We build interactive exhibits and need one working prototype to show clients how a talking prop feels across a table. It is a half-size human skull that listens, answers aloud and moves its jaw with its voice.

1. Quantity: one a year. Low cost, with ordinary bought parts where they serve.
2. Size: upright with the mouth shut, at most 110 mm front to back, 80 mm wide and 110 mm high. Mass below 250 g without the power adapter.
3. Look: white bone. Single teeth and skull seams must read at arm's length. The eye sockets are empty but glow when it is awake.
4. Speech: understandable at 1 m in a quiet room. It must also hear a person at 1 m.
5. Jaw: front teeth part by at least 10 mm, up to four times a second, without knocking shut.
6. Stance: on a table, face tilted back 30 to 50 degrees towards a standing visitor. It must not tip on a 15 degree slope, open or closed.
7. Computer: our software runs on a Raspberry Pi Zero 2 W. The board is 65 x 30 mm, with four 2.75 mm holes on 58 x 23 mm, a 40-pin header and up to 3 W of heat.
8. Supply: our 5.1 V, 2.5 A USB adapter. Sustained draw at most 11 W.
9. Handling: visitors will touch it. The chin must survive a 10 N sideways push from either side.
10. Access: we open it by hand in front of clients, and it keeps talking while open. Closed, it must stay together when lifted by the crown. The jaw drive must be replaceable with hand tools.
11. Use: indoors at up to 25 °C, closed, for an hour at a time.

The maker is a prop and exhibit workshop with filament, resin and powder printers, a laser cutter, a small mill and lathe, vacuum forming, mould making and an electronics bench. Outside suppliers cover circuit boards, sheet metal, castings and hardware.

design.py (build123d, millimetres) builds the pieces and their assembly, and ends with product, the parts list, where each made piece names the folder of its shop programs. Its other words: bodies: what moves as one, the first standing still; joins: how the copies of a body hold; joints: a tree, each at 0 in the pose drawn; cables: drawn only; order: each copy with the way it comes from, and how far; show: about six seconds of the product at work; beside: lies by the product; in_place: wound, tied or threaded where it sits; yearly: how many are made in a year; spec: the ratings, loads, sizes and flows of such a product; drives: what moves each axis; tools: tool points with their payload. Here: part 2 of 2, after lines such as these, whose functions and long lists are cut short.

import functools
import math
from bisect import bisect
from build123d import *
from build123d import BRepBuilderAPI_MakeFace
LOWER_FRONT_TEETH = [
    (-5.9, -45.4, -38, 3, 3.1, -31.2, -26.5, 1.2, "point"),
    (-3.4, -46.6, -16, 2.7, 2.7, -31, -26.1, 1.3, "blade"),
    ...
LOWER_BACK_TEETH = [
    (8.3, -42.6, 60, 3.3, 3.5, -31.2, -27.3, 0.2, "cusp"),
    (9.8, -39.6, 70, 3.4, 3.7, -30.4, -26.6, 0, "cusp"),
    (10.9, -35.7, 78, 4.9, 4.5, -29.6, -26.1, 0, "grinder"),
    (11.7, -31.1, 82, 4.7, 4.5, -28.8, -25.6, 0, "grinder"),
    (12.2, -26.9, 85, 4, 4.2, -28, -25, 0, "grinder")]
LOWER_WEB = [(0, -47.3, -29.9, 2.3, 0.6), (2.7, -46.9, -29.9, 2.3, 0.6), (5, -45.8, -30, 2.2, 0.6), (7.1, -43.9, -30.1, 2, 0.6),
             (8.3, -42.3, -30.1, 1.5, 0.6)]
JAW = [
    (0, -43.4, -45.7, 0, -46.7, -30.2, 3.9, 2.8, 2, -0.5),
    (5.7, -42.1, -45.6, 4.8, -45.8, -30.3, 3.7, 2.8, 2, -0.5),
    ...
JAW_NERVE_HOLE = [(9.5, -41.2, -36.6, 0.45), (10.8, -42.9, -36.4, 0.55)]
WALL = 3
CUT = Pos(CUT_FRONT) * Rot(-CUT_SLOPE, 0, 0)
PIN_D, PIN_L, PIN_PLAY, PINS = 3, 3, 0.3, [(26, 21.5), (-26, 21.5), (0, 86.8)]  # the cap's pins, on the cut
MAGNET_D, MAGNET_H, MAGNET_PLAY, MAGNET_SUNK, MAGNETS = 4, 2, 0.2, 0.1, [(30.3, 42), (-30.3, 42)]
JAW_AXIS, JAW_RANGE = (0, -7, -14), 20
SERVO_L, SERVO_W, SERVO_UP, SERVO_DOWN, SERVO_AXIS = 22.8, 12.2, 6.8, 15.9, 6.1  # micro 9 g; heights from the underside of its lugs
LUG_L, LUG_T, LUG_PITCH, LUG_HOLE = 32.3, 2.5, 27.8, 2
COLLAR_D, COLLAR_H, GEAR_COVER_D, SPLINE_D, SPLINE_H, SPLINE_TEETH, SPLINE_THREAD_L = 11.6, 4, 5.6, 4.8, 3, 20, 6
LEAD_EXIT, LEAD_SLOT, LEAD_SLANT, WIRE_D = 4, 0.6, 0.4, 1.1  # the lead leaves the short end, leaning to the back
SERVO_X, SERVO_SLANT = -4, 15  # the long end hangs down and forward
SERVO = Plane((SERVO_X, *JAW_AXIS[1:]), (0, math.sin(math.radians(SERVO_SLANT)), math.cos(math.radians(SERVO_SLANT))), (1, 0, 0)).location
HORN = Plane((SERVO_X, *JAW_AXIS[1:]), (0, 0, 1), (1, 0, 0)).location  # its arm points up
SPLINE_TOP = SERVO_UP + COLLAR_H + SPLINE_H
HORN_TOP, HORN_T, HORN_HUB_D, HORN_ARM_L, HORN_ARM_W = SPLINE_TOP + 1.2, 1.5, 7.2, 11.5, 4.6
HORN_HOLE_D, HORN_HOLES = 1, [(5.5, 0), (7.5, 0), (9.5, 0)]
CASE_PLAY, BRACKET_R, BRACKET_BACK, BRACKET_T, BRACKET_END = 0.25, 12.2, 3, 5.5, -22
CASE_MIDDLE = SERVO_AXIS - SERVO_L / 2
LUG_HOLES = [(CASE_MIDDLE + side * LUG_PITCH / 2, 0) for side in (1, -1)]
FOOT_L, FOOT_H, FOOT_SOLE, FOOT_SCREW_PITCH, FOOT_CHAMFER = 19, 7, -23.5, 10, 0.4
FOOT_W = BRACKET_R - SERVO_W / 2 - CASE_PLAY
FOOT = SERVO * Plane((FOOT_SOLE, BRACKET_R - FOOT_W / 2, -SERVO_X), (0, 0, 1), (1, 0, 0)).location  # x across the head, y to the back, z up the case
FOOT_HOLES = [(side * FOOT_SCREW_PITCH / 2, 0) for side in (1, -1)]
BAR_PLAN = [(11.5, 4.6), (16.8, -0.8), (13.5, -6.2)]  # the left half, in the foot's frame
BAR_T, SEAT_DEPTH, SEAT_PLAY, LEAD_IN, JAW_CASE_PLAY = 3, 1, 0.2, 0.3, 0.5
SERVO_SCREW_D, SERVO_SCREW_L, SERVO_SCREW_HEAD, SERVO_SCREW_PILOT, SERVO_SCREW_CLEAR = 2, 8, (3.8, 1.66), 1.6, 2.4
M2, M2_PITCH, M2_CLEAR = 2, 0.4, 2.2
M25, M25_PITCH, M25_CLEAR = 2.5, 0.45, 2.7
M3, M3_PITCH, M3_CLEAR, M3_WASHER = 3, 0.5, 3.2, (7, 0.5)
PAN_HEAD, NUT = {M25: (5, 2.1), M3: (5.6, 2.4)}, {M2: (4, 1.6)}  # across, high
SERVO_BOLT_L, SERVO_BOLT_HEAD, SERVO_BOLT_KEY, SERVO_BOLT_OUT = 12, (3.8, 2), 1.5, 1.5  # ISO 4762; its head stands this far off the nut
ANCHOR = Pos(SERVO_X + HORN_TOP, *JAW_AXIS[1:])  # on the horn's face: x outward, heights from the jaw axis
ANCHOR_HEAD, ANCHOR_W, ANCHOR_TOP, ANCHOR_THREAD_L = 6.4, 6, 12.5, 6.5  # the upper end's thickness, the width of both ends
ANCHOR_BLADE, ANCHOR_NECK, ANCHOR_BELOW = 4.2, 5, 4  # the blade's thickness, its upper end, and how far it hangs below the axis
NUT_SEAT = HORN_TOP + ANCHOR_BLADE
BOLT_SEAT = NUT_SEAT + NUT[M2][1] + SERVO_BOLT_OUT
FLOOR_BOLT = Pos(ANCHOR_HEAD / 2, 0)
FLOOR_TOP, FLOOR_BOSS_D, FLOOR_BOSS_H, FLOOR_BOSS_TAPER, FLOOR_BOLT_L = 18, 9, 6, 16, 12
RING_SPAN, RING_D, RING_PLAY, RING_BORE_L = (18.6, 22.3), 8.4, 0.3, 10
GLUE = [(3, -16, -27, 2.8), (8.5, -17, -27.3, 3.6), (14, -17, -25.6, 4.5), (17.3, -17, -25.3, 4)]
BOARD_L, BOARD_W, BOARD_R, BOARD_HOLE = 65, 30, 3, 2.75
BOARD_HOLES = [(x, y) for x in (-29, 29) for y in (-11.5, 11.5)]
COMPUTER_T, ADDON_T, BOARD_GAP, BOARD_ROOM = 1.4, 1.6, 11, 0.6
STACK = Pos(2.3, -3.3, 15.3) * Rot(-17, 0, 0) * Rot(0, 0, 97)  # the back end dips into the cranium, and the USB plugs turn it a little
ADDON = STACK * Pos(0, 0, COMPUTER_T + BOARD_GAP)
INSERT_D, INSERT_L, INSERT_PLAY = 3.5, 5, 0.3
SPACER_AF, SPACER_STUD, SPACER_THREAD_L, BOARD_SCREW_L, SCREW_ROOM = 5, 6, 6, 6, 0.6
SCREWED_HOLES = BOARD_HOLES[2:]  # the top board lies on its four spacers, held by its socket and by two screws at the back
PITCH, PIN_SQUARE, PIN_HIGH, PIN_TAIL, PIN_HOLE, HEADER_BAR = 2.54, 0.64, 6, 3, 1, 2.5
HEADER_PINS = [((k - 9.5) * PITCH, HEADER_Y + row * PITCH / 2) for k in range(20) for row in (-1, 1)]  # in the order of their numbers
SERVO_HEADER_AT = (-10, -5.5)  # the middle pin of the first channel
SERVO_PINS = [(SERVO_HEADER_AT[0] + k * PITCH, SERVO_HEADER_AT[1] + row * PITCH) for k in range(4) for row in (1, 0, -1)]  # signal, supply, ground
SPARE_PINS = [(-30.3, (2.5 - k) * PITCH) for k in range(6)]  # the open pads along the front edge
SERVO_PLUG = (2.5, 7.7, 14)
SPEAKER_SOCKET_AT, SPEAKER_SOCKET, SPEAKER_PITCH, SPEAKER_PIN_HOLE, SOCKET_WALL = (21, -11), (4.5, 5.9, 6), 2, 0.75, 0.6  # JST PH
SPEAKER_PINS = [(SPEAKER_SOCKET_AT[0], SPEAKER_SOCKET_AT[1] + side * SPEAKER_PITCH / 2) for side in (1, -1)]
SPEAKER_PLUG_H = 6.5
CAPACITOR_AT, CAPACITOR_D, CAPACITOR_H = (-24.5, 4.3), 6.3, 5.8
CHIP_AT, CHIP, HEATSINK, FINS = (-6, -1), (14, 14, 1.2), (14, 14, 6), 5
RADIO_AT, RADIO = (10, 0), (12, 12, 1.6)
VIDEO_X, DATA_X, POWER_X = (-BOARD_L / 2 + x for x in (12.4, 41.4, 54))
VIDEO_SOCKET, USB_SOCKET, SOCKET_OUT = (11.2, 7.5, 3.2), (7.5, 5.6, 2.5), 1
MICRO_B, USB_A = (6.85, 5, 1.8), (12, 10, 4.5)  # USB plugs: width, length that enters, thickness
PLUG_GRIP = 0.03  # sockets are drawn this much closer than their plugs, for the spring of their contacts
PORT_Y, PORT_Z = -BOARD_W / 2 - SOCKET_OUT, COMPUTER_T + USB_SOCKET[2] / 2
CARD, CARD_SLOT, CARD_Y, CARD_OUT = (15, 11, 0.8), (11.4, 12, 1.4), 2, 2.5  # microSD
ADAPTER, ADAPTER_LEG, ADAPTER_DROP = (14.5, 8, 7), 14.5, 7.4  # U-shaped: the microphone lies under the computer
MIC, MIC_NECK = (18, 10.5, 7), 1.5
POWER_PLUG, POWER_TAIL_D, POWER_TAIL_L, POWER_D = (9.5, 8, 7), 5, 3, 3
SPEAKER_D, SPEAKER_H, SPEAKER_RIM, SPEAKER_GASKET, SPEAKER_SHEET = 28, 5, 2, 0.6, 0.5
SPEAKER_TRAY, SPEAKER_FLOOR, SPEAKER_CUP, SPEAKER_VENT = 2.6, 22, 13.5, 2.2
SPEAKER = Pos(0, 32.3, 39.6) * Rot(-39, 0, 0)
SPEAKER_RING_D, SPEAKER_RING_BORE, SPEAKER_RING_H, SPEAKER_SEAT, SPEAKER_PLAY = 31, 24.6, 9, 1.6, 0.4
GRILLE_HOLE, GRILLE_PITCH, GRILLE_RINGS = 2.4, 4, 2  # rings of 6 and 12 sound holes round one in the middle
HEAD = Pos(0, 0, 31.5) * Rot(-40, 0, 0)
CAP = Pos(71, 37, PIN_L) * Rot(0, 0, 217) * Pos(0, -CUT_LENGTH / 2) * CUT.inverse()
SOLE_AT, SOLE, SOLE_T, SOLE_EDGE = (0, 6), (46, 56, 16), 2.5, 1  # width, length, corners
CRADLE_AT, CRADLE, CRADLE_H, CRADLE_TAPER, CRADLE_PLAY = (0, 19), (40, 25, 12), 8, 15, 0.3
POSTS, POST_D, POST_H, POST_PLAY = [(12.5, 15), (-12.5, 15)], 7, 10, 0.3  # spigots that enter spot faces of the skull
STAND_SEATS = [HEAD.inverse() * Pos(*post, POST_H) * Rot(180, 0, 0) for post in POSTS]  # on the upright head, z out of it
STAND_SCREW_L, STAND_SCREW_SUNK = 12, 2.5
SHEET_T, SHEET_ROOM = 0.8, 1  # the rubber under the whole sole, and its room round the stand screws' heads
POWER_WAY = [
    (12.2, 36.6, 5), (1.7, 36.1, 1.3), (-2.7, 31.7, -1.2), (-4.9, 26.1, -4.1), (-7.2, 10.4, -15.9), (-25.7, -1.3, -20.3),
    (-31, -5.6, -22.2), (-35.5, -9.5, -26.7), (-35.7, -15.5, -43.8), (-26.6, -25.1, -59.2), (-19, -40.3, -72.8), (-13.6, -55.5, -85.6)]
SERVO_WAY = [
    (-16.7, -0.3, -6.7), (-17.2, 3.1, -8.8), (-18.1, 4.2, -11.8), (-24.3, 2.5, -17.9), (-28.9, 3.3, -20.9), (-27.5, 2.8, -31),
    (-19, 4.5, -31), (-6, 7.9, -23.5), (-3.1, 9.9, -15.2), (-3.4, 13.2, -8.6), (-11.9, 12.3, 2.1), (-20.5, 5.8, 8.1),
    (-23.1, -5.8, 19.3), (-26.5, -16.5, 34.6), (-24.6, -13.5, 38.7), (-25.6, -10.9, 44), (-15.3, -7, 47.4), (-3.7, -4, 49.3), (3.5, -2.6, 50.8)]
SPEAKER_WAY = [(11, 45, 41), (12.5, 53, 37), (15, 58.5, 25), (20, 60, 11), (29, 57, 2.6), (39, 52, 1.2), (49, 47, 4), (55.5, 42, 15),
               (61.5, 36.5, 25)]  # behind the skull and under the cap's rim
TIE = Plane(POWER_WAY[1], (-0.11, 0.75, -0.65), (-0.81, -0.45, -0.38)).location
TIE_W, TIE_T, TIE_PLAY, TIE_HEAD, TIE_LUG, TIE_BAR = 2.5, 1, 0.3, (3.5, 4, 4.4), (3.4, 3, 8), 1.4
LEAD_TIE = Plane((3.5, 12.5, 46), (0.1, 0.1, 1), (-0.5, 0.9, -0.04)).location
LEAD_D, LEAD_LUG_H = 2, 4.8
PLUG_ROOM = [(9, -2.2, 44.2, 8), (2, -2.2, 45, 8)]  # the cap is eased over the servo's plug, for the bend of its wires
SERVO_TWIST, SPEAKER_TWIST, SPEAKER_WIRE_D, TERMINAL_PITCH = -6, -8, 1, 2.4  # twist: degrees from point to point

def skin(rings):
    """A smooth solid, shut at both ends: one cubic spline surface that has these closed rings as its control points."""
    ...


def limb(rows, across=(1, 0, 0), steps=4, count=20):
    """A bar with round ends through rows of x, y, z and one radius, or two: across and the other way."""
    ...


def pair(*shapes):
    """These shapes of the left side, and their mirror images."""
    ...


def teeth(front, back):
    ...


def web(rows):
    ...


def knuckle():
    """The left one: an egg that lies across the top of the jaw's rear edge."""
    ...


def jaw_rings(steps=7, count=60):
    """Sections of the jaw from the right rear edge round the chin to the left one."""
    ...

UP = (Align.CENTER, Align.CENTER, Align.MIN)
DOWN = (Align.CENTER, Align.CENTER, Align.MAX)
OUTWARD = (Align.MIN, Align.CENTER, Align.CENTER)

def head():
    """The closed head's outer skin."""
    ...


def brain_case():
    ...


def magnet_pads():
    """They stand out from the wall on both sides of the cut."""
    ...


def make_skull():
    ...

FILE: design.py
@functools.cache
def make_cap():
    with BuildPart() as ring:  # the speaker's seat, round the room in front of its cone
        with Locations((0, 0, -SPEAKER_SEAT)):
            Cylinder(SPEAKER_RING_D / 2, SPEAKER_RING_H, align=UP)
        Hole(SPEAKER_RING_BORE / 2)
        with Locations(Pos(0, 0, -SPEAKER_SEAT) * Rot(180, 0, 0)):
            CounterSinkHole((SPEAKER_D + SPEAKER_PLAY) / 2, (SPEAKER_D + SPEAKER_PLAY) / 2 + 0.3, SPEAKER_SEAT, 90)
    with BuildPart() as lug:
        with Locations((LEAD_D / 2, 0)):
            Box(LEAD_LUG_H, LEAD_D, TIE_LUG[2], align=OUTWARD)
        with Locations((LEAD_D / 2 + TIE_BAR, 0)):
            Box(TIE_T + TIE_PLAY, LEAD_D, TIE_W + 2 * TIE_PLAY, align=OUTWARD, mode=Mode.SUBTRACT)  # the tie's way under its bar
    with BuildPart() as room:  # the brain case, less the ring, pads and lug that stand in it
        add([brain_case(), limb(PLUG_ROOM, (0, 1, 0))])
        add([SPEAKER * ring.part, LEAD_TIE * lug.part, *magnet_pads()], mode=Mode.SUBTRACT)
    with BuildPart() as grille:
        with BuildSketch(Plane(SPEAKER)):
            Circle(GRILLE_HOLE / 2)
            for k in range(1, GRILLE_RINGS + 1):
                with PolarLocations(k * GRILLE_PITCH, 6 * k):
                    Circle(GRILLE_HOLE / 2)
        extrude(amount=SPEAKER_RING_H + WALL)
    with BuildPart() as board_room:  # the forehead is eased for the top board's corners
        with BuildSketch(Plane(ADDON).offset(-2 * WALL)):
            RectangleRounded(BOARD_L + 2 * BOARD_ROOM, BOARD_W + 2 * BOARD_ROOM, BOARD_R + BOARD_ROOM)
        extrude(amount=2 * WALL + ADDON_T + BOARD_ROOM)
    with BuildPart() as pin:
        Cylinder(PIN_D / 2, PIN_L, align=DOWN)
        chamfer(pin.edges().sort_by(Axis.Z)[0], 0.4)
    with BuildPart() as cap:
        add(head())
        split(bisect_by=Plane(CUT), keep=Keep.TOP)
        add(room.part, mode=Mode.SUBTRACT)
        add([grille.part, board_room.part], mode=Mode.SUBTRACT)
        with Locations(*[CUT * Pos(place) * Rot(180, 0, 0) for place in MAGNETS]):
            CounterSinkHole((MAGNET_D + MAGNET_PLAY) / 2, (MAGNET_D + MAGNET_PLAY) / 2 + 0.2, MAGNET_H + MAGNET_SUNK, 90)
        with Locations(*[CUT * Pos(place) for place in PINS]):
            add(pin.part)
    return cap.part


@functools.cache
def make_jaw():
    with BuildPart() as bar:  # ties the two sides together, and seats the bracket's foot
        with BuildSketch(Plane.XY.offset(-BAR_T)):
            Polygon(*BAR_PLAN[::-1], *[(-x, y) for x, y in BAR_PLAN], align=None)
        extrude(amount=BAR_T + SEAT_DEPTH)
        fillet(bar.edges(), 0.8)
        with BuildSketch():  # the seat is open to the back, with a lead-in
            half, front, mouth = (FOOT_L + SEAT_PLAY) / 2, -(FOOT_W + SEAT_PLAY) / 2, BAR_PLAN[0][1]
            side = [(half, front), (half, FOOT_W / 2), (half + LEAD_IN, mouth), (half + LEAD_IN, mouth + 1)]
            Polygon(*side, *[(-x, y) for x, y in side[::-1]], align=None)
        extrude(amount=SEAT_DEPTH, mode=Mode.SUBTRACT)
        with Locations(*FOOT_HOLES):
            Hole(SERVO_SCREW_CLEAR / 2)
    with BuildPart() as jaw:
        add(skin(jaw_rings()))
        add(pair(limb(JAW_NERVE_HOLE, (0, 0, 1))), mode=Mode.SUBTRACT)
        add(teeth(LOWER_FRONT_TEETH, LOWER_BACK_TEETH))
        add([web(LOWER_WEB), *pair(knuckle()), FOOT * bar.part])
        with Locations(SERVO * Pos(0, 0, RING_SPAN[0] - SERVO_X)):  # the ring for the servo bolt's head
            Cylinder(RING_D / 2, RING_SPAN[1] - RING_SPAN[0], align=UP)
            Cylinder((SERVO_BOLT_HEAD[0] + RING_PLAY) / 2, RING_BORE_L, align=UP, mode=Mode.SUBTRACT)
        with Locations(SERVO * Pos(CASE_MIDDLE, SERVO_W / 2 + JAW_CASE_PLAY, -SERVO_DOWN - JAW_CASE_PLAY)):  # the right branch is eased for the case
            Box(SERVO_L + 2 * JAW_CASE_PLAY, 2 * SERVO_W, SERVO_DOWN, align=(Align.CENTER, Align.MAX, Align.MIN), mode=Mode.SUBTRACT)
    return jaw.part


@functools.cache
def make_servo_bracket():
    with BuildPart() as foot:
        Box(FOOT_L, FOOT_W, FOOT_H, align=UP)
        chamfer(foot.faces().sort_by(Axis.Z)[0].edges(), FOOT_CHAMFER)
    with BuildPart() as bracket:
        with BuildSketch():  # a frame under the lugs, open to the back, and round where it turns in the skull's hollow
            Circle(BRACKET_R)
            Rectangle(-BRACKET_END, 2 * BRACKET_R, align=(Align.MAX, Align.CENTER))
            with Locations((0, -BRACKET_BACK)):
                Rectangle(3 * SERVO_L, BRACKET_R, align=(Align.CENTER, Align.MAX), mode=Mode.SUBTRACT)
            with Locations((CASE_MIDDLE, 0)):
                RectangleRounded(SERVO_L + 2 * CASE_PLAY, SERVO_W + 2 * CASE_PLAY, 0.6, mode=Mode.SUBTRACT)
        extrude(amount=-BRACKET_T)
        add(SERVO.inverse() * FOOT * foot.part)
        with Locations(*LUG_HOLES):
            CounterSinkHole(SERVO_SCREW_PILOT / 2, SERVO_SCREW_D / 2, BRACKET_T, 90)
        with Locations(*[SERVO.inverse() * FOOT * Pos(hole) * Rot(180, 0, 0) for hole in FOOT_HOLES]):
            CounterSinkHole(SERVO_SCREW_PILOT / 2, SERVO_SCREW_D / 2, FOOT_H - 1, 90)
    return bracket.part


def make_anchor():
    """Its upper end is keyed into the floor and tapped for the floor bolt."""
    upright = (Align.MIN, Align.CENTER, Align.MIN)
    with BuildPart() as anchor:
        with Locations((0, 0, ANCHOR_NECK)):
            Box(ANCHOR_HEAD, ANCHOR_W, ANCHOR_TOP - ANCHOR_NECK, align=upright)
        chamfer(anchor.edges(), LEAD_IN)
        with Locations((0, 0, -ANCHOR_BELOW)):
            Box(ANCHOR_BLADE, ANCHOR_W, ANCHOR_BELOW + ANCHOR_NECK + 2 * LEAD_IN, align=upright)
        with Locations(FLOOR_BOLT * Pos(0, 0, ANCHOR_TOP)):
            Hole(M3 / 2, ANCHOR_THREAD_L + M3_PITCH)
        with Locations(Plane.YZ):
            Hole(M2_CLEAR / 2)
    return anchor.part


def make_stand():
    with BuildPart() as stand:
        with BuildSketch():
            with Locations(SOLE_AT):
                RectangleRounded(*SOLE)
        extrude(amount=SOLE_T)
        fillet(stand.edges().group_by(Axis.Z)[-1], SOLE_EDGE)
        with BuildSketch(Plane.XY.offset(SOLE_T)):
            with Locations(CRADLE_AT):
                RectangleRounded(*CRADLE)
        extrude(amount=CRADLE_H - SOLE_T, taper=CRADLE_TAPER)
        fillet(stand.edges().group_by(Axis.Z)[-1], SOLE_EDGE)
        add(Pos(0, 0, -CRADLE_PLAY) * HEAD * head(), mode=Mode.SUBTRACT)  # the back of the head lies in it
        with Locations(*POSTS):
            Cylinder(POST_D / 2, POST_H, align=UP)
        chamfer(stand.edges().group_by(Axis.Z)[-1], LEAD_IN)
        with Locations(*[Pos(post) * Rot(180, 0, 0) for post in POSTS]):
            CounterBoreHole(M25_CLEAR / 2, PAN_HEAD[M25][0] / 2 + 0.3, STAND_SCREW_SUNK)
        with Locations(SOLE_AT):
            Box(SOLE[0] + 1, SOLE[1] + 1, SHEET_T, align=UP, mode=Mode.SUBTRACT)  # the rubber sheet takes this layer
    return stand.part


def board_blank(thickness, drilled):
    with BuildPart() as board:
        with BuildSketch():
            RectangleRounded(BOARD_L, BOARD_W, BOARD_R)
            for d, places in ((BOARD_HOLE, BOARD_HOLES), *drilled):
                with Locations(*places):
                    Circle(d / 2, mode=Mode.SUBTRACT)
        extrude(amount=thickness)
    return board.part


def make_addon_board():
    return board_blank(ADDON_T, [(PIN_HOLE, HEADER_PINS + SERVO_PINS + SPARE_PINS), (SPEAKER_PIN_HOLE, SPEAKER_PINS)])


# ---- Bought pieces
def make_servo_case():
    with BuildPart() as case:
        with BuildSketch(Plane.XY.offset(-SERVO_DOWN)):
            with Locations((CASE_MIDDLE, 0)):
                RectangleRounded(SERVO_L, SERVO_W, 0.6)
        extrude(amount=SERVO_DOWN + SERVO_UP)
        for z in (LUG_T + 1, LEAD_EXIT + 1.5 - SERVO_DOWN):  # seams between gear cover, body and bottom cover
            with BuildSketch(Plane.XY.offset(z)):
                with Locations((CASE_MIDDLE, 0)):
                    Rectangle(SERVO_L + 1, SERVO_W + 1)
                    Rectangle(SERVO_L - 0.5, SERVO_W - 0.5, mode=Mode.SUBTRACT)
            extrude(amount=0.25, mode=Mode.SUBTRACT)
        with BuildSketch():
            with Locations((CASE_MIDDLE, 0)):
                RectangleRounded(LUG_L, SERVO_W, 1)
                with GridLocations(LUG_PITCH, 0, 2, 1):
                    Circle(LUG_HOLE / 2, mode=Mode.SUBTRACT)
        extrude(amount=LUG_T)
        with BuildSketch(Plane.XY.offset(SERVO_UP)):
            Circle(COLLAR_D / 2)
            with Locations((-COLLAR_D / 2 - 0.15 * GEAR_COVER_D, 0)):
                Circle(GEAR_COVER_D / 2)
        extrude(amount=COLLAR_H)
        with Locations((0, 0, SERVO_UP + COLLAR_H)):
            Hole(SPLINE_D / 2 + 0.05, COLLAR_H)  # the output's bush
        with Locations((SERVO_AXIS, 0, LEAD_EXIT - SERVO_DOWN)):
            Box(2 * LEAD_SLOT, 3 * WIRE_D + 0.8, WIRE_D + 0.6, mode=Mode.SUBTRACT)  # where the lead comes out
    return case.part


def make_servo_output():
    with BuildPart() as output:
        with Locations((0, 0, SPLINE_TOP)):
            Cylinder(SPLINE_D / 2, SPLINE_H + COLLAR_H - 0.1, align=DOWN)
            with PolarLocations(SPLINE_D / 2, SPLINE_TEETH):
                Box(0.5, 0.3, SPLINE_H - 0.4, align=DOWN, mode=Mode.SUBTRACT)
            Hole(M2 / 2, SPLINE_THREAD_L)
    return output.part


def make_servo_horn():
    """The servo's one-armed horn, cut short."""
    with BuildPart() as horn:
        with BuildSketch(Plane.XY.offset(HORN_TOP)):
            RectangleRounded(HORN_ARM_L, HORN_ARM_W, 0.8, align=(Align.MIN, Align.CENTER))
            with Locations(*HORN_HOLES):
                Circle(HORN_HOLE_D / 2, mode=Mode.SUBTRACT)
        extrude(amount=-HORN_T)
        with Locations((0, 0, HORN_TOP)):
            Cylinder(HORN_HUB_D / 2, HORN_TOP - SERVO_UP - COLLAR_H - 0.5, align=DOWN)
        with Locations((0, 0, SPLINE_TOP)):
            Cylinder(SPLINE_D / 2, SPLINE_H, align=DOWN, mode=Mode.SUBTRACT)
            with PolarLocations(SPLINE_D / 2, SPLINE_TEETH):
                Box(0.4, 0.24, SPLINE_H - 0.5, align=DOWN)  # its teeth, between those of the spline
        with Locations((0, 0, HORN_TOP)):
            Hole(M2_CLEAR / 2, HORN_T)
    return horn.part


def make_hot_glue():
    with BuildPart() as glue:
        add(limb(GLUE, (0, 0, 1)))
        add([make_jaw(), SERVO * make_servo_case(), SERVO * make_servo_bracket()], mode=Mode.SUBTRACT)
    return glue.part


def make_servo_bolt():
    """ISO 4762, its head's underside at z = 0."""
    across, high = SERVO_BOLT_HEAD
    with BuildPart() as bolt:
        Cylinder(across / 2, high, align=UP)
        chamfer(bolt.edges().sort_by(Axis.Z)[-1], 0.15)
        with BuildSketch(Plane.XY.offset(high)):
            RegularPolygon(SERVO_BOLT_KEY / 2, 6, major_radius=False)
        extrude(amount=-0.55 * high, mode=Mode.SUBTRACT)
        Cylinder(M2 / 2, SERVO_BOLT_L, align=DOWN)
        chamfer(bolt.edges().sort_by(Axis.Z)[0], 0.12 * M2)
    return bolt.part


def pan_screw(d, length):
    """ISO 7045, its head's underside at z = 0."""
    with BuildPart() as screw:
        Cylinder(PAN_HEAD[d][0] / 2, PAN_HEAD[d][1], align=UP)
        fillet(screw.edges().sort_by(Axis.Z)[-1], 0.4 * d)
        with Locations((0, 0, 0.4 * d)):
            for turn in (0, 90):
                Box(d, 0.24 * d, d, rotation=(0, 0, turn), align=UP, mode=Mode.SUBTRACT)
        Cylinder(d / 2, length, align=DOWN)
        chamfer(screw.edges().sort_by(Axis.Z)[0], 0.12 * d)
    return screw.part


def hexagon(across, height):
    """A hexagon bar with turned corners, standing on z = 0."""
    with BuildPart() as bar:
        Cylinder(0.59 * across, height, align=UP)
        chamfer(bar.edges().filter_by(GeomType.CIRCLE), 0.07 * across)
        with BuildSketch():
            RegularPolygon(across / 2, 6, major_radius=False)
        extrude(amount=height, mode=Mode.INTERSECT)
    return bar.part


def hex_nut(d):
    """ISO 4032."""
    with BuildPart() as nut:
        add(hexagon(*NUT[d]))
        Hole(d / 2)
    return nut.part


def make_servo_screw():
    """A pan head screw that forms its own thread in plastics, its head's underside at z = 0."""
    d, (across, high) = SERVO_SCREW_D, SERVO_SCREW_HEAD
    with BuildPart() as screw:
        Cylinder(across / 2, high, align=UP)
        fillet(screw.edges().sort_by(Axis.Z)[-1], 0.35 * d)
        with Locations((0, 0, 0.4 * d)):
            for turn in (0, 90):
                Box(d, 0.24 * d, d, rotation=(0, 0, turn), align=UP, mode=Mode.SUBTRACT)
        Cylinder(d / 2, SERVO_SCREW_L - 0.8 * d, align=DOWN)
        with Locations((0, 0, -SERVO_SCREW_L)):
            Cone(0.1 * d, d / 2, 0.8 * d, align=UP)
    return screw.part


def make_floor_washer():
    """ISO 7089."""
    with BuildPart() as washer:
        Cylinder(M3_WASHER[0] / 2, M3_WASHER[1], align=UP)
        Hole(M3_CLEAR / 2)
    return washer.part


def make_magnet():
    with BuildPart() as magnet:
        Cylinder(MAGNET_D / 2, MAGNET_H, align=UP)
        chamfer(magnet.edges().filter_by(GeomType.CIRCLE), 0.15)
    return magnet.part


def make_spacer():
    with BuildPart() as spacer:
        add(hexagon(SPACER_AF, BOARD_GAP))
        Cylinder(M25 / 2, SPACER_STUD, align=DOWN)
        chamfer(spacer.edges().sort_by(Axis.Z)[0], 0.12 * M25)
        with Locations((0, 0, BOARD_GAP)):
            Hole(M25 / 2, SPACER_THREAD_L)
    return spacer.part


def make_insert():
    with BuildPart() as insert:
        Cylinder(INSERT_D / 2, INSERT_L, align=DOWN)
        chamfer(insert.edges().sort_by(Axis.Z)[0], 0.2)
        with BuildSketch(Plane.XY.offset(-INSERT_L / 2)):  # the waist between its knurls
            Circle(INSERT_D)
            Circle(INSERT_D / 2 - 0.2, mode=Mode.SUBTRACT)
        extrude(amount=0.4, both=True, mode=Mode.SUBTRACT)
        Hole(M25 / 2)
    return insert.part


def make_computer_board():
    with BuildPart() as board:
        add(board_blank(COMPUTER_T, []))
    return board.part


def make_computer_chip():
    with BuildPart() as chip:
        with Locations((*CHIP_AT, COMPUTER_T)):
            Box(*CHIP, align=UP)
    return chip.part

def make_computer_sockets():
    """The tinned shells: radio can, card slot, video socket and the two micro-USB sockets."""
    mouth = (Align.CENTER, Align.MIN, Align.CENTER)
    with BuildPart() as shells:
        with Locations((*RADIO_AT, COMPUTER_T)):
            Box(*RADIO, align=UP)
        with Locations((-BOARD_L / 2 + 1.5, CARD_Y, COMPUTER_T + CARD_SLOT[2] / 2)):
            Box(*CARD_SLOT, align=(Align.MIN, Align.CENTER, Align.CENTER))
            Box(CARD[0] - CARD_OUT - 1.5, CARD[1] - PLUG_GRIP, CARD[2] - PLUG_GRIP, align=(Align.MIN, Align.CENTER, Align.CENTER), mode=Mode.SUBTRACT)
        with Locations((VIDEO_X, PORT_Y + 0.5, COMPUTER_T + VIDEO_SOCKET[2] / 2)):
            Box(*VIDEO_SOCKET, align=mouth)
            Box(*(size - 0.8 for size in VIDEO_SOCKET), align=mouth, mode=Mode.SUBTRACT)
        with Locations((DATA_X, PORT_Y, PORT_Z), (POWER_X, PORT_Y, PORT_Z)):
            Box(*USB_SOCKET, align=mouth)
            Box(MICRO_B[0] - PLUG_GRIP, MICRO_B[1], MICRO_B[2] - PLUG_GRIP, align=mouth, mode=Mode.SUBTRACT)
    return shells.part


def header_bar(pins, height):
    """A plastic strip round these pins, with a square opening for each."""
    xs, ys = zip(*pins)
    with BuildPart() as bar:
        with BuildSketch():
            with Locations(((min(xs) + max(xs)) / 2, (min(ys) + max(ys)) / 2)):
                Rectangle(max(xs) - min(xs) + PITCH, max(ys) - min(ys) + PITCH)
            with Locations(*pins):
                Rectangle(PIN_SQUARE, PIN_SQUARE, mode=Mode.SUBTRACT)
        extrude(amount=height)
    return bar.part


def header_pins(pins, low, high, square=PIN_SQUARE):
    with BuildPart() as contacts:
        with BuildSketch(Plane.XY.offset(low)):
            with Locations(*pins):
                Rectangle(square, square)
        extrude(amount=high - low)
    return contacts.part


def make_memory_card():
    with BuildPart() as card:
        with BuildSketch(Plane.XY.offset(COMPUTER_T + (CARD_SLOT[2] - CARD[2]) / 2)):
            with Locations((-BOARD_L / 2 - CARD_OUT + CARD[0] / 2, CARD_Y)):
                RectangleRounded(*CARD[:2], 0.8)
        extrude(amount=CARD[2])
    return card.part


def make_heatsink():
    length, width, height = HEATSINK
    with BuildPart() as sink:
        Box(length, width, height, align=UP)
        with Locations((0, 0, 1.5)):
            with GridLocations(0, (width - 1) / (FINS - 1), 1, FINS - 1):
                Box(length, (width - 1) / (FINS - 1) - 1, height, align=UP, mode=Mode.SUBTRACT)
    return sink.part


def usb_grip(size):
    """A moulded grip with a micro-B plug that points to +y from the origin."""
    with BuildPart() as grip:
        with Locations((0, -0.3, 0)):
            Box(*size, align=(Align.CENTER, Align.MAX, Align.CENTER))
        fillet(grip.edges(), 1)
        with Locations((0, -0.3, 0)):
            Box(MICRO_B[0], MICRO_B[1] + 0.3, MICRO_B[2], align=(Align.CENTER, Align.MIN, Align.CENTER))
    return grip.part


def make_usb_adapter():
    width, depth, height = ADAPTER
    with BuildPart() as adapter:
        add(usb_grip(ADAPTER))
        with Locations((0, -depth - 0.3, -ADAPTER_DROP / 2)):
            Box(width - 2, depth - 1, ADAPTER_DROP, align=(Align.CENTER, Align.MIN, Align.CENTER))
        with BuildSketch(Plane.XZ.offset(depth + 0.3)):
            with Locations((0, -ADAPTER_DROP)):
                RectangleRounded(width, height, 1)
        extrude(amount=-ADAPTER_LEG)
        with Locations((0, ADAPTER_LEG - depth - 0.3, -ADAPTER_DROP)):  # USB-A socket
            Box(USB_A[0] - PLUG_GRIP, USB_A[1], USB_A[2] - PLUG_GRIP, align=(Align.CENTER, Align.MAX, Align.CENTER), mode=Mode.SUBTRACT)
    return adapter.part


def make_microphone():
    """Its origin is the mouth of the socket that it sits in."""
    width, length, height = MIC
    with BuildPart() as microphone:
        with BuildSketch(Plane.XY.offset(-height / 2)):
            with Locations((0, MIC_NECK + length - width / 2)):
                Circle(width / 2)
                Rectangle(width, length - width / 2, align=(Align.CENTER, Align.MAX))
            with Locations((0, MIC_NECK)):
                Rectangle(2 * width, width, align=(Align.CENTER, Align.MAX), mode=Mode.SUBTRACT)
        extrude(amount=height)
        with Locations((0, MIC_NECK + length / 2, -height / 2)):
            with GridLocations(2, 2, 3, 2):
                Cylinder(0.5, 1, align=UP, mode=Mode.SUBTRACT)  # sound holes
        with Locations((0, MIC_NECK, 0)):
            Box(USB_A[0], USB_A[1] + MIC_NECK, USB_A[2], align=(Align.CENTER, Align.MAX, Align.CENTER))  # USB-A plug
    return microphone.part


def make_power_plug():
    with BuildPart() as plug:
        add(usb_grip(POWER_PLUG))
        with Locations(Plane.YZ.shift_origin((0, -0.3 - POWER_PLUG[1] / 2, 0)).offset(POWER_PLUG[0] / 2)):
            Cone(POWER_TAIL_D / 2, POWER_D / 2 + 0.4, POWER_TAIL_L, align=UP)  # strain relief
    return plug.part


def cable_tie(d):
    """Drawn tight round a cable of that size and a lug's bar, and cut off at its head."""
    with BuildPart() as tie:
        with BuildSketch():
            for out, mode in ((TIE_T, Mode.ADD), (0, Mode.SUBTRACT)):
                Circle(d / 2 + out, mode=mode)
                Rectangle(d / 2 + TIE_BAR + out, d + 2 * out, align=(Align.MIN, Align.CENTER), mode=mode)
        extrude(amount=TIE_W / 2, both=True)
        with Locations((-d / 2 - TIE_HEAD[0] - 0.2, 0)):
            Box(*TIE_HEAD, align=OUTWARD)
    return tie.part


def make_servo_plug():
    with BuildPart() as plug:
        Box(*SERVO_PLUG, align=UP)
        with GridLocations(0, PITCH, 1, 3):
            Box(PIN_SQUARE - PLUG_GRIP, PIN_SQUARE - PLUG_GRIP, PIN_HIGH + 0.5, align=UP, mode=Mode.SUBTRACT)
            with Locations((-SERVO_PLUG[0] / 2, 0, SERVO_PLUG[2] / 2 + 1)):
                Box(0.8, 1.4, 3, mode=Mode.SUBTRACT)  # windows of the contacts' catches
    return plug.part


def make_speaker_socket():
    depth, width, height = SPEAKER_SOCKET
    with BuildPart() as socket:
        Box(depth, width, height, align=UP)
        with Locations((0, 0, 1.5)):
            Box(depth - 2 * SOCKET_WALL, width - 2 * SOCKET_WALL, height, align=UP, mode=Mode.SUBTRACT)
            Box(depth, 1.1, height, align=(Align.MIN, Align.CENTER, Align.MIN), mode=Mode.SUBTRACT)  # keyway
        with GridLocations(0, SPEAKER_PITCH, 1, 2):
            Box(0.5, 0.5, PIN_TAIL, align=DOWN)
    return socket.part


def make_speaker_plug():
    depth, width, _ = SPEAKER_SOCKET
    with BuildPart() as plug:
        Box(depth - 2 * SOCKET_WALL + PLUG_GRIP, width - 2 * SOCKET_WALL + PLUG_GRIP, SPEAKER_PLUG_H, align=UP)
        Box(depth / 2, 1, SPEAKER_PLUG_H, align=(Align.MIN, Align.CENTER, Align.MIN))  # key
    return plug.part


def make_capacitor():
    with BuildPart() as capacitor:
        Cylinder(CAPACITOR_D / 2, CAPACITOR_H, align=UP)
        fillet(capacitor.edges().sort_by(Axis.Z)[-1], 0.6)
        Box(CAPACITOR_D + 0.3, CAPACITOR_D + 0.3, 1, align=UP)
    return capacitor.part


def make_speaker_basket():
    """The gasket's front lies on z = 0, the sound goes to +z, and the terminals lie at -y."""
    inner, floor, face = SPEAKER_D / 2 - SPEAKER_RIM - 0.8, SPEAKER_FLOOR / 2, -SPEAKER_GASKET
    back = -SPEAKER_TRAY - SPEAKER_SHEET
    with BuildPart() as basket:
        with BuildSketch(Plane.XZ):
            Polygon((0, -SPEAKER_TRAY), (floor, -SPEAKER_TRAY), (inner, face), (SPEAKER_D / 2, face), (SPEAKER_D / 2, face - SPEAKER_SHEET),
                    (inner + SPEAKER_SHEET, face - SPEAKER_SHEET), (floor + 0.4, back), (0, back), align=None)
        revolve(axis=Axis.Z)
        with PolarLocations((SPEAKER_CUP + SPEAKER_FLOOR) / 4, 6):
            Hole(SPEAKER_VENT / 2)
        with Locations((0, 0, -SPEAKER_H)):
            Cylinder(SPEAKER_CUP / 2, SPEAKER_H - SPEAKER_TRAY, align=UP)  # the magnet in its cup
        with Locations((0, -(SPEAKER_CUP + SPEAKER_FLOOR) / 4, back)):
            Box(5, 3.6, 0.6, align=DOWN)  # terminal board
    return basket.part


def make_speaker_cone():
    inner, face, coil, low = SPEAKER_D / 2 - SPEAKER_RIM, -SPEAKER_GASKET, 0.36 * SPEAKER_CUP, 0.6 - SPEAKER_TRAY
    with BuildPart() as cone:
        with BuildSketch(Plane.XZ):  # gasket, cone and dome
            Polygon((0, low + 1.2), (coil / 2, low + 0.9), (coil, low), (inner - 2.5, face), (SPEAKER_D / 2, face), (SPEAKER_D / 2, 0), (inner, 0),
                    (inner, face + 0.25),
                    (inner - 2.5, face + 0.25), (coil, low + 0.25), (coil / 2, low + 1.15), (0, low + 1.45), align=None)
        revolve(axis=Axis.Z)
    return cone.part


def make_rubber_sheet():
    """Cut to the sole's outline, and clear of the stand screws."""
    with BuildPart() as sheet:
        with BuildSketch():
            with Locations(SOLE_AT):
                RectangleRounded(*SOLE)
            with Locations(*POSTS):
                Circle(PAN_HEAD[M25][0] / 2 + SHEET_ROOM, mode=Mode.SUBTRACT)
        extrude(amount=SHEET_T)
    return sheet.part


# ---- Places in the assembly
ON_STACK, ON_ADDON, ON_ANCHOR = HEAD * STACK, HEAD * ADDON * Pos(0, 0, ADDON_T), HEAD * ANCHOR
ON_SERVO, ON_HORN, ON_FOOT, IN_CAP = HEAD * SERVO, HEAD * HORN, HEAD * FOOT, CAP * SPEAKER
ADAPTER_AT = ON_STACK * Pos(DATA_X, PORT_Y, PORT_Z)
POWER_AT = ON_STACK * Pos(POWER_X, PORT_Y, PORT_Z)
SERVO_PLUG_AT = ON_ADDON * Pos(*SERVO_HEADER_AT, HEADER_BAR)
SPEAKER_PLUG_AT = ON_ADDON * Pos(*SPEAKER_SOCKET_AT, 1.5)


def at(place, *point):
    """A point of that place, in the product's frame."""
    return [round(v, 3) for v in (place * Pos(*point)).position]


def way(place, *direction):
    return [round(v, 5) for v in (place * Pos(*direction)).position - place.position]


def headings(points, first, last):
    """The way a cable runs at each of its points."""
    steps = [b - a for a, b in zip(points, points[1:])]
    between = [a * (b.length / a.length) + b * (a.length / b.length) for a, b in zip(steps, steps[1:])]
    return [Vector(heading).normalized() for heading in (first, *between, last or steps[-1])]


def cable(d, finish, points, first, last=None, on_jaw=0):
    """The first on_jaw points swing with the jaw."""
    return {"d": d, "finish": finish, "through": [
        ["jaw" if k < on_jaw else "skull", [round(v, 2) for v in point], [round(v, 3) for v in heading]]
        for k, (point, heading) in enumerate(zip(points, headings(points, first, last)))]}


def ribbon(d, colours, start, points, end, twist, on_jaw=0):
    """Wires side by side. Start and end are a point, the heading there, and the step from wire to wire."""
    middle = [Vector(point) for point in (start[0], *points, end[0])]
    steps = [Vector(start[2])]
    for heading in headings(middle, start[1], end[1])[1:-1]:
        steps.append((steps[-1] - heading * steps[-1].dot(heading)).normalized().rotate(Axis((0, 0, 0), heading), twist) * d)
    steps.append(Vector(end[2]))
    return [cable(d, f"{colour} plastic", [point + step * (k - (len(colours) - 1) / 2) for point, step in zip(middle, steps)], start[1], end[1],
                  on_jaw)
            for k, colour in enumerate(colours)]


CABLES = [
    cable(POWER_D, "black rubber", [Vector(at(POWER_AT, POWER_PLUG[0] / 2 + POWER_TAIL_L, -0.3 - POWER_PLUG[1] / 2, 0)),
                                    *(Vector(at(HEAD, *point)) for point in POWER_WAY)], way(POWER_AT, 1, 0, 0)),
    *ribbon(WIRE_D, ["#5a2d16", "#b8260f", "#e8741a"],  # ground, 5 V, pulse
            (at(ON_SERVO, SERVO_AXIS - LEAD_SLOT, 0, LEAD_EXIT - SERVO_DOWN), way(ON_SERVO, 1, -LEAD_SLANT, 0), way(ON_SERVO, 0, WIRE_D, 0)),
            [at(HEAD, *point) for point in SERVO_WAY],
            (at(SERVO_PLUG_AT, 0, 0, SERVO_PLUG[2]), way(SERVO_PLUG_AT, 0, 0, -1), way(SERVO_PLUG_AT, 0, PITCH, 0)), SERVO_TWIST, on_jaw=4),
    *ribbon(SPEAKER_WIRE_D, ["black", "#b8260f"],
            (at(SPEAKER_PLUG_AT, 0, 0, SPEAKER_PLUG_H), way(SPEAKER_PLUG_AT, 0, 0, 1), way(SPEAKER_PLUG_AT, 0, SPEAKER_PITCH, 0)),
            [*SPEAKER_WAY, *(at(CAP * LEAD_TIE, 0, 0, side * TIE_LUG[2] / 2) for side in (-1, 1))],
            (at(IN_CAP, 0, -SPEAKER_FLOOR / 2 + 0.4, -SPEAKER_TRAY - SPEAKER_SHEET - 0.6), way(IN_CAP, 0, 1, 0), way(IN_CAP, TERMINAL_PITCH, 0, 0)),
            SPEAKER_TWIST),
]


if __name__ == "__main__":
    insert, spacer, board_screw = make_insert(), make_spacer(), pan_screw(M25, BOARD_SCREW_L)
    magnet, servo_screw, stand_screw = make_magnet(), make_servo_screw(), pan_screw(M25, STAND_SCREW_L)
    assembly = Compound(children=[
        HEAD * make_skull(),  # Skull-1
        HEAD * make_jaw(),  # Jaw-1
        CAP * make_cap(),  # Cap-1
        Pos() * make_stand(),  # Stand-1
        *[Pos(*post, STAND_SCREW_SUNK) * Rot(180, 0, 0) * stand_screw for post in POSTS],  # Stand screw
        Pos() * make_rubber_sheet(),  # Rubber sheet-1
        ON_SERVO * make_servo_case(),  # Servo case-1
        ON_HORN * make_servo_output(),  # Servo output-1
        ON_HORN * make_servo_horn(),  # Servo horn-1
        ON_ANCHOR * make_anchor(),  # Anchor-1
        ON_SERVO * make_servo_bracket(),  # Servo bracket-1
        *[ON_SERVO * Pos(*hole, LUG_T) * servo_screw for hole in LUG_HOLES],  # Servo screw
        *[ON_FOOT * Pos(*hole, -BAR_T) * Rot(180, 0, 0) * servo_screw for hole in FOOT_HOLES],  # Servo screw
        ON_HORN * Pos(0, 0, BOLT_SEAT) * make_servo_bolt(),  # Servo bolt-1
        ON_HORN * Pos(0, 0, NUT_SEAT) * hex_nut(M2),  # Servo nut-1
        HEAD * make_hot_glue(),  # Hot glue-1
        ON_ANCHOR * FLOOR_BOLT * Pos(0, 0, FLOOR_TOP) * make_floor_washer(),  # Floor washer-1
        ON_ANCHOR * FLOOR_BOLT * Pos(0, 0, FLOOR_TOP + M3_WASHER[1]) * pan_screw(M3, FLOOR_BOLT_L),  # Floor bolt-1
        *[HEAD * CUT * Pos(*place, -MAGNET_H - MAGNET_SUNK) * magnet for place in MAGNETS],  # Magnet
        *[CAP * CUT * Pos(*place, MAGNET_SUNK) * magnet for place in MAGNETS],  # Magnet
        *[ON_STACK * Pos(hole) * insert for hole in BOARD_HOLES],  # Insert
        *[HEAD * seat * insert for seat in STAND_SEATS],  # Insert
        ON_STACK * make_computer_board(),  # Computer board-1
        ON_STACK * make_computer_chip(),  # Computer chip-1
        ON_STACK * make_computer_sockets(),  # Computer sockets-1
        ON_STACK * Pos(0, 0, COMPUTER_T) * header_bar(HEADER_PINS, HEADER_BAR),  # Computer header-1
        ON_STACK * Pos(0, 0, COMPUTER_T) * header_pins(HEADER_PINS, 0, HEADER_BAR + PIN_HIGH),  # Computer pins-1
        ON_STACK * make_memory_card(),  # Memory card-1
        ON_STACK * Pos(*CHIP_AT, COMPUTER_T + CHIP[2]) * make_heatsink(),  # Heatsink-1
        ADAPTER_AT * make_usb_adapter(),  # USB adapter-1
        ADAPTER_AT * Pos(0, ADAPTER_LEG - ADAPTER[1] - 0.3, -ADAPTER_DROP) * make_microphone(),  # Microphone-1
        POWER_AT * make_power_plug(),  # Power plug-1
        HEAD * TIE * cable_tie(POWER_D),  # Cable tie-1
        CAP * LEAD_TIE * cable_tie(LEAD_D),  # Lead tie-1
        *[ON_STACK * Pos(*hole, COMPUTER_T) * spacer for hole in BOARD_HOLES],  # Spacer
        HEAD * ADDON * make_addon_board(),  # Add-on board-1
        ON_STACK * Pos(0, 0, COMPUTER_T + HEADER_BAR) * header_bar(HEADER_PINS, BOARD_GAP - HEADER_BAR),  # Board socket-1
        HEAD * ADDON * header_pins(HEADER_PINS, HEADER_BAR + PIN_HIGH - BOARD_GAP, PIN_TAIL),  # Board socket contacts-1
        ON_ADDON * header_bar(SERVO_PINS, HEADER_BAR),  # Servo header-1
        ON_ADDON * header_pins(SERVO_PINS, -PIN_TAIL, HEADER_BAR + PIN_HIGH),  # Servo header pins-1
        ON_ADDON * Pos(SPEAKER_SOCKET_AT) * make_speaker_socket(),  # Speaker socket-1
        ON_ADDON * Pos(CAPACITOR_AT) * make_capacitor(),  # Capacitor-1
        *[ON_ADDON * Pos(hole) * board_screw for hole in SCREWED_HOLES],  # Board screw
        SERVO_PLUG_AT * make_servo_plug(),  # Servo plug-1
        SPEAKER_PLUG_AT * make_speaker_plug(),  # Speaker plug-1
        IN_CAP * make_speaker_basket(),  # Speaker basket-1
        IN_CAP * make_speaker_cone(),  # Speaker cone-1
    ])

SERVO_UNIT = "hobby servo micro 9 g, plastic gears, 0.18 N m, with short horn"
COMPUTER_UNIT = "single-board computer Raspberry Pi Zero 2 W with header, 5 V 3 W"
SOCKET_UNIT = "Raspberry Pi HAT socket, 40 contacts, 8.5 high"
HEADER_UNIT = "pin header 3x4, 2.54 mm pitch, straight"
SPEAKER_UNIT = "miniature film-cone speaker, 28 mm, 8 ohm, 1 W, with lead"
TIE_UNIT = {"bought": "cable tie 2.5 x 100, nylon", "material": "PA6", "finish": "black plastic", "grams": 0.15}
SERVO_BLUE = "#1c2f9c plastic"
SHELL = {"material": "resin", "finish": "#f1efe9 plastic"}
COMPUTER = ["Computer board-1", "Computer chip-1", "Computer sockets-1", "Computer header-1", "Computer pins-1"]
RIM_MAGNETS, CAP_MAGNETS, STAND_INSERTS = ["Magnet-1", "Magnet-2"], ["Magnet-3", "Magnet-4"], ["Insert-5", "Insert-6"]


def thread(d, pitch, start, end, male=False):
    return {"male": male, "d": d, "pitch": pitch, "from": list(start), "to": list(end)}


def four(piece):
    return [f"{piece}-{k}" for k, _ in enumerate(BOARD_HOLES, 1)]


def put(place, direction, travel, *copies):
    return {"put": list(copies), "from": way(place, *direction), "travel": travel}


product = {
    "name": "Talking skull",
    "yearly": 1,  # a one-off prototype
    "pieces": {
        "Skull": {"folder": "skull", **SHELL},
        "Jaw": {"folder": "jaw", **SHELL},
        "Cap": {"folder": "cap", **SHELL},
        "Stand": {"folder": "stand", **SHELL},
        "Servo bracket": {"folder": "servo_bracket", "material": "PA12", "finish": SERVO_BLUE},
        "Add-on board": {"folder": "addon_board", "material": "FR4", "finish": "black"},
        "Anchor": {"folder": "anchor", "material": "mild steel", "finish": "zinc steel",
                   "threads": [thread(M3, M3_PITCH, at(FLOOR_BOLT, 0, 0, ANCHOR_TOP), at(FLOOR_BOLT, 0, 0, ANCHOR_TOP - ANCHOR_THREAD_L))]},
        "Hot glue": {"bought": "hot-melt glue, clear EVA resin", "material": "hot-melt resin", "finish": "clear", "grams": 0.6},
        "Stand screw": {"bought": "ISO7045 M2.5x12"},
        "Rubber sheet": {"bought": "plain rubber sheet 0.8, cut to the sole", "material": "butyl rubber", "finish": "#d9d9d4 rubber", "grams": 2.2},
        "Servo case": {"bought": SERVO_UNIT, "material": "PC", "finish": SERVO_BLUE, "grams": 8.3},
        "Servo output": {"bought": SERVO_UNIT, "material": "acetal (POM)", "finish": "white plastic", "grams": 0.5,
                         "threads": [thread(M2, M2_PITCH, (0, 0, SPLINE_TOP), (0, 0, SPLINE_TOP - SPLINE_THREAD_L))]},
        "Servo horn": {"bought": SERVO_UNIT, "material": "acetal (POM)", "finish": "white plastic", "grams": 0.2},
        "Servo screw": {"bought": "TAPPING 2x8"},
        "Servo bolt": {"bought": "ISO4762 M2x12"},
        "Servo nut": {"bought": "ISO4032 M2"},
        "Floor bolt": {"bought": "ISO7045 M3x12", "material": "stainless steel 304"},
        "Floor washer": {"bought": "ISO7089 M3", "material": "stainless steel 304"},
        "Magnet": {"bought": "MAGNET 4x2"},  # neodymium N42; north up in both rims, so that each pair attracts
        "Insert": {"bought": "knurled threaded insert M2.5 x 5, 3.5 across", "material": "brass", "finish": "brass", "grams": 0.2,
                   "threads": [thread(M25, M25_PITCH, (0, 0, 0), (0, 0, -INSERT_L))]},
        "Board screw": {"bought": "nylon pan head screw M2.5 x 6, black", "material": "PA6", "finish": "black plastic", "grams": 0.07,
                        "threads": [thread(M25, M25_PITCH, (0, 0, 0), (0, 0, -BOARD_SCREW_L), male=True)]},
        "Spacer": {"bought": "male-female hexagon standoff M2.5 x 11 + 6, 5 across flats, nylon", "material": "PA6", "finish": "#1d2030 plastic",
                   "grams": 0.27, "threads": [thread(M25, M25_PITCH, (0, 0, 0), (0, 0, -SPACER_STUD), male=True),
                                              thread(M25, M25_PITCH, (0, 0, BOARD_GAP), (0, 0, BOARD_GAP - SPACER_THREAD_L))]},
        "Computer board": {"bought": COMPUTER_UNIT, "material": "FR4", "finish": "#1f7a3a plastic", "grams": 6.5},
        "Computer chip": {"bought": COMPUTER_UNIT, "material": "epoxy", "finish": "black plastic", "grams": 0.7},
        "Computer sockets": {"bought": COMPUTER_UNIT, "material": "tinned steel", "finish": "zinc steel", "grams": 2.8},
        "Computer header": {"bought": COMPUTER_UNIT, "material": "PBT-GF30", "finish": "black plastic", "grams": 0.9},
        "Computer pins": {"bought": COMPUTER_UNIT, "material": "brass", "finish": "gold", "grams": 1.5},
        "Memory card": {"bought": "microSD memory card 32 GB", "material": "epoxy", "finish": "dark grey plastic", "grams": 0.3},
        "Heatsink": {"bought": "stick-on heat sink 14 x 14 x 6 with thermal tape", "material": "aluminium 6063-T6", "finish": "aluminium",
                     "grams": 1.7},
        "USB adapter": {"bought": "USB adapter, micro-B plug to A socket, U-shaped", "material": "PVC", "finish": "dark grey plastic", "grams": 4},
        "Microphone": {"bought": "miniature USB microphone 22 x 18 x 7, 5 V", "material": "ABS", "finish": "black plastic", "grams": 3},
        "Power plug": {"bought": "USB plug, micro-B, angled, moulded on a 3 mm cable of 20 AWG, 2.5 A", "material": "PVC", "finish": "black plastic",
                       "grams": 2.5},
        "Cable tie": {**TIE_UNIT},
        "Lead tie": {**TIE_UNIT},
        "Board socket": {"bought": SOCKET_UNIT, "material": "PBT-GF30", "finish": "black plastic", "grams": 2.5},
        "Board socket contacts": {"bought": SOCKET_UNIT, "material": "phosphor bronze", "finish": "gold", "grams": 0.8},
        "Servo header": {"bought": HEADER_UNIT, "material": "PBT-GF30", "finish": "black plastic", "grams": 0.3},
        "Servo header pins": {"bought": HEADER_UNIT, "material": "brass", "finish": "gold", "grams": 0.5},
        "Servo plug": {"bought": "servo plug, 3 pins at 2.54 mm, 3 A, on the servo's lead", "material": "PA6", "finish": "black plastic",
                       "grams": 0.5},
        "Speaker socket": {"bought": "board socket JST PH, 2 pins, upright", "material": "PA6", "finish": "white plastic", "grams": 0.2},
        "Speaker plug": {"bought": "plug JST PH, 2 pins, on the speaker's lead", "material": "PA6", "finish": "white plastic", "grams": 0.15},
        "Capacitor": {"bought": "electrolytic capacitor 220 uF 10 V, 6.3 x 5.8, surface mount", "material": "aluminium", "finish": "aluminium",
                      "grams": 0.35},
        "Speaker basket": {"bought": SPEAKER_UNIT, "material": "zinc steel", "finish": "zinc steel", "grams": 5.2},
        "Speaker cone": {"bought": SPEAKER_UNIT, "material": "polyester film", "finish": "black", "grams": 0.25},
    },
    "bodies": {"skull": ["Skull-1"], "jaw": ["Jaw-1", "Servo case-1", "Servo bracket-1", "Hot glue-1", *four("Servo screw")]},
    "joins": [
        ["Hot glue-1", "Jaw-1", "glue"], ["Hot glue-1", "Servo case-1", "glue"], ["Speaker basket-1", "Cap-1", "glue"],
        *([insert, "Skull-1", "glue"] for insert in four("Insert") + STAND_INSERTS),
        ["Cable tie-1", "Skull-1", "tie"], ["Lead tie-1", "Cap-1", "tie"],
        *([magnet, "Skull-1", "glue"] for magnet in RIM_MAGNETS), *([magnet, "Cap-1", "glue"] for magnet in CAP_MAGNETS),
        # The heat sink holds by its thermal tape
        ["Rubber sheet-1", "Stand-1", "glue"], ["Heatsink-1", "Computer chip-1", "glue"],
        ["Computer chip-1", "Computer board-1", "solder"], ["Board socket contacts-1", "Add-on board-1", "solder"],
        ["Servo header pins-1", "Add-on board-1", "solder"],
        ["Speaker socket-1", "Add-on board-1", "solder"], ["Capacitor-1", "Add-on board-1", "solder"],
        ["Memory card-1", "Computer sockets-1", "press"], ["USB adapter-1", "Computer sockets-1", "press"],
        ["Power plug-1", "Computer sockets-1", "press"], ["Servo horn-1", "Servo output-1", "press"],
        ["Microphone-1", "USB adapter-1", "press"], ["Servo plug-1", "Servo header pins-1", "press"], ["Speaker plug-1", "Speaker socket-1", "press"],
    ],
    # The hinge is the servo's own output bearing and the servo bolt's head in its ring. The pulse limits set its range, and keep the teeth just apart.
    "joints": [{"name": "jaw", "type": "hinge", "on": "skull", "moves": "jaw", "at": at(HEAD, *JAW_AXIS), "axis": [1, 0, 0],
                "range": [0, JAW_RANGE]}],
    "drives": [{"joint": "jaw", "by": ["Servo output-1", "Servo case-1"], "rated": 0.06, "peak": 0.18, "speed": 600, "brake": False}],
    "tools": [{"on": "Jaw-1", "at": at(HEAD, 0, LOWER_FRONT_TEETH[2][1], LOWER_FRONT_TEETH[2][6]),
               "payload_kg": 0}],  # the front teeth; it carries nothing
    # The cap is off. In use its three pins place it on the rim, and the magnets hold it with 7.6 N. Before it goes on, the servo's lead is
    # drawn down through its eye and the base opening until it lies on the board's edge; the speaker's lead coils in the dome.
    "beside": ["Cap-1", "Speaker basket-1", "Speaker cone-1", "Lead tie-1", *CAP_MAGNETS],
    # Supply: an outside USB adapter, 5.1 V 2.5 A, by the black cable to the computer's power socket. There is no switch or stop
    # button: the plug is the stop. Button SW1 on the add-on board shuts the computer down before it is pulled.
    # The adapter, which has its own overload cut-out, and most of its cable are left out: the cable ends on the table
    # 5 V rail: computer 0.6 A; through header pins 2 and 4 to the add-on board, with 220 uF: amplifier 0.2 A (0.45 A at its peaks),
    # lamps and chips held to 0.1 A. With all peaks at once, 1.85 A through 0.16 ohm of cable and contacts leaves 4.8 V.
    # Servo rail: 5 V through the resettable fuse F1, 1.1 A, to the servo header, with 220 uF of its own; the servo takes 0.7 A stalled.
    # 3.3 V rail: regulator U3 on the add-on board, to the pulse generator U1 and the logic of the two spare motor drivers, 10 mA.
    # Jaw servo, with its own driver and potentiometer: pulse from U1, channel 0, by the brown, red and orange lead. It has no brake.
    # Speaker: the bridge U7, U8, Q1 to Q4, by the red and black pair. Microphone: the computer's USB data socket, through the adapter, 5 V 20 mA.
    "cables": CABLES,
    # Both cables are fed through the base opening before the boards go in.
    # The card: take off the top board, undo the four spacers, and tip the computer up at the front.
    # The servo: with the boards out, undo the floor bolt; jaw, servo and anchor then come down as one.
    # The servo bolt comes out through the jaw's left branch.
    "order": [
        {"put": ["Skull-1"]},
        put(ON_STACK, (0, 0, 1), 30, *four("Insert")),
        put(HEAD * CUT, (0, 0, 1), 10, *RIM_MAGNETS),
        put(Pos(), (0, 0, -1), 15, *STAND_INSERTS),
        {"group": "servo", "steps": [
            {"put": ["Servo case-1", "Servo output-1"]},
            put(ON_SERVO, (0, 1, 0), 20, "Servo bracket-1"),
            put(ON_SERVO, (0, 0, 1), 15, *four("Servo screw")[:2]),
            put(ON_HORN, (0, 0, 1), 10, "Servo horn-1")]},
        {"group": "jaw", "steps": [
            {"put": ["Jaw-1"]},
            put(ON_FOOT, (0, 1, 0), 30, "@servo"),
            put(ON_FOOT, (0, 0, -1), 15, *four("Servo screw")[2:]),
            put(ON_ANCHOR, (0, 1, 0), 25, "Anchor-1"),
            put(ON_ANCHOR, (0, 1, 0), 25, "Servo nut-1"),
            put(ON_HORN, (0, 0, 1), 20, "Servo bolt-1"),
            {"put": ["Hot glue-1"], "in_place": "poured"}]},
        put(ON_ANCHOR, (0, 0, -1), 40, "@jaw"),
        put(ON_ANCHOR, (0, 0, 1), 40, "Floor washer-1"),
        put(ON_ANCHOR, (0, 0, 1), 40, "Floor bolt-1"),
        {"group": "stand", "steps": [
            {"put": ["Stand-1"]},
            put(Pos(), (0, 0, -1), 15, "Rubber sheet-1")]},
        put(Pos(), (0, 0, -1), 15, "@stand"),
        put(Pos(), (0, 0, -1), 15, "Stand screw-1", "Stand screw-2"),
        {"group": "add-on", "steps": [
            {"put": ["Add-on board-1"]},
            put(ON_STACK, (0, 0, 1), 10, "Capacitor-1", "Speaker socket-1"),
            put(ON_STACK, (0, 0, 1), 10, "Servo header-1", "Servo header pins-1"),
            put(ON_STACK, (0, 0, -1), 10, "Board socket-1", "Board socket contacts-1")]},
        {"group": "computer", "steps": [
            {"put": COMPUTER},
            put(ON_STACK, (0, 0, 1), 15, "Heatsink-1"),
            put(ON_STACK, (-1, 0, 0), 20, "Memory card-1"),
            put(ON_STACK, (0, -1, 0), 15, "USB adapter-1", "Power plug-1"),
            put(ON_STACK, (0, 1, 0), 30, "Microphone-1")]},
        put(ON_STACK, (0, 0, 1), 40, "@computer"),
        put(ON_STACK, (0, 0, 1), 25, *four("Spacer")),
        put(ON_STACK, (0, 0, 1), 25, "@add-on"),
        put(ON_STACK, (0, 0, 1), 15, "Board screw-1", "Board screw-2"),
        {"put": ["Cable tie-1"], "in_place": "tied"},
        put(ON_STACK, (0, 0, 1), 20, "Servo plug-1", "Speaker plug-1"),
        {"group": "cap", "steps": [
            {"put": ["Cap-1"]},
            put(CAP * CUT, (0, 0, -1), 10, *CAP_MAGNETS),
            put(IN_CAP, (0, 0, -1), 45, "Speaker basket-1", "Speaker cone-1"),
            {"put": ["Lead tie-1"], "in_place": "tied"}]},
        put(Pos(), (1, 0, 1), 40, "@cap"),
    ],
    "show": [
        {"light": True, "seconds": 0.5},
        *({"move": {"jaw": angle}, "seconds": seconds} for angle, seconds in [
            (12, 0.3), (3, 0.25), (JAW_RANGE, 0.45), (0, 0.45), (0, 0.3), (8, 0.25), (2, 0.2), (15, 0.35), (5, 0.25), (18, 0.35), (0, 0.4), (0, 0.3),
            (10, 0.3), (4, 0.2), (JAW_RANGE, 0.5), (0, 0.6)]),
    ],
    # Given here is the opened skull, without the 35 g of cap and speaker that lie beside it
    "spec": {"grams": 180 - 35, "volts": 5.1, "watts": 11,
             "loads": [{"on": "Jaw-1", "newtons": 10, "way": [1, 0, 0], "at": at(HEAD, *JAW[0][:3])}]},  # a finger's push on the side of the chin
}
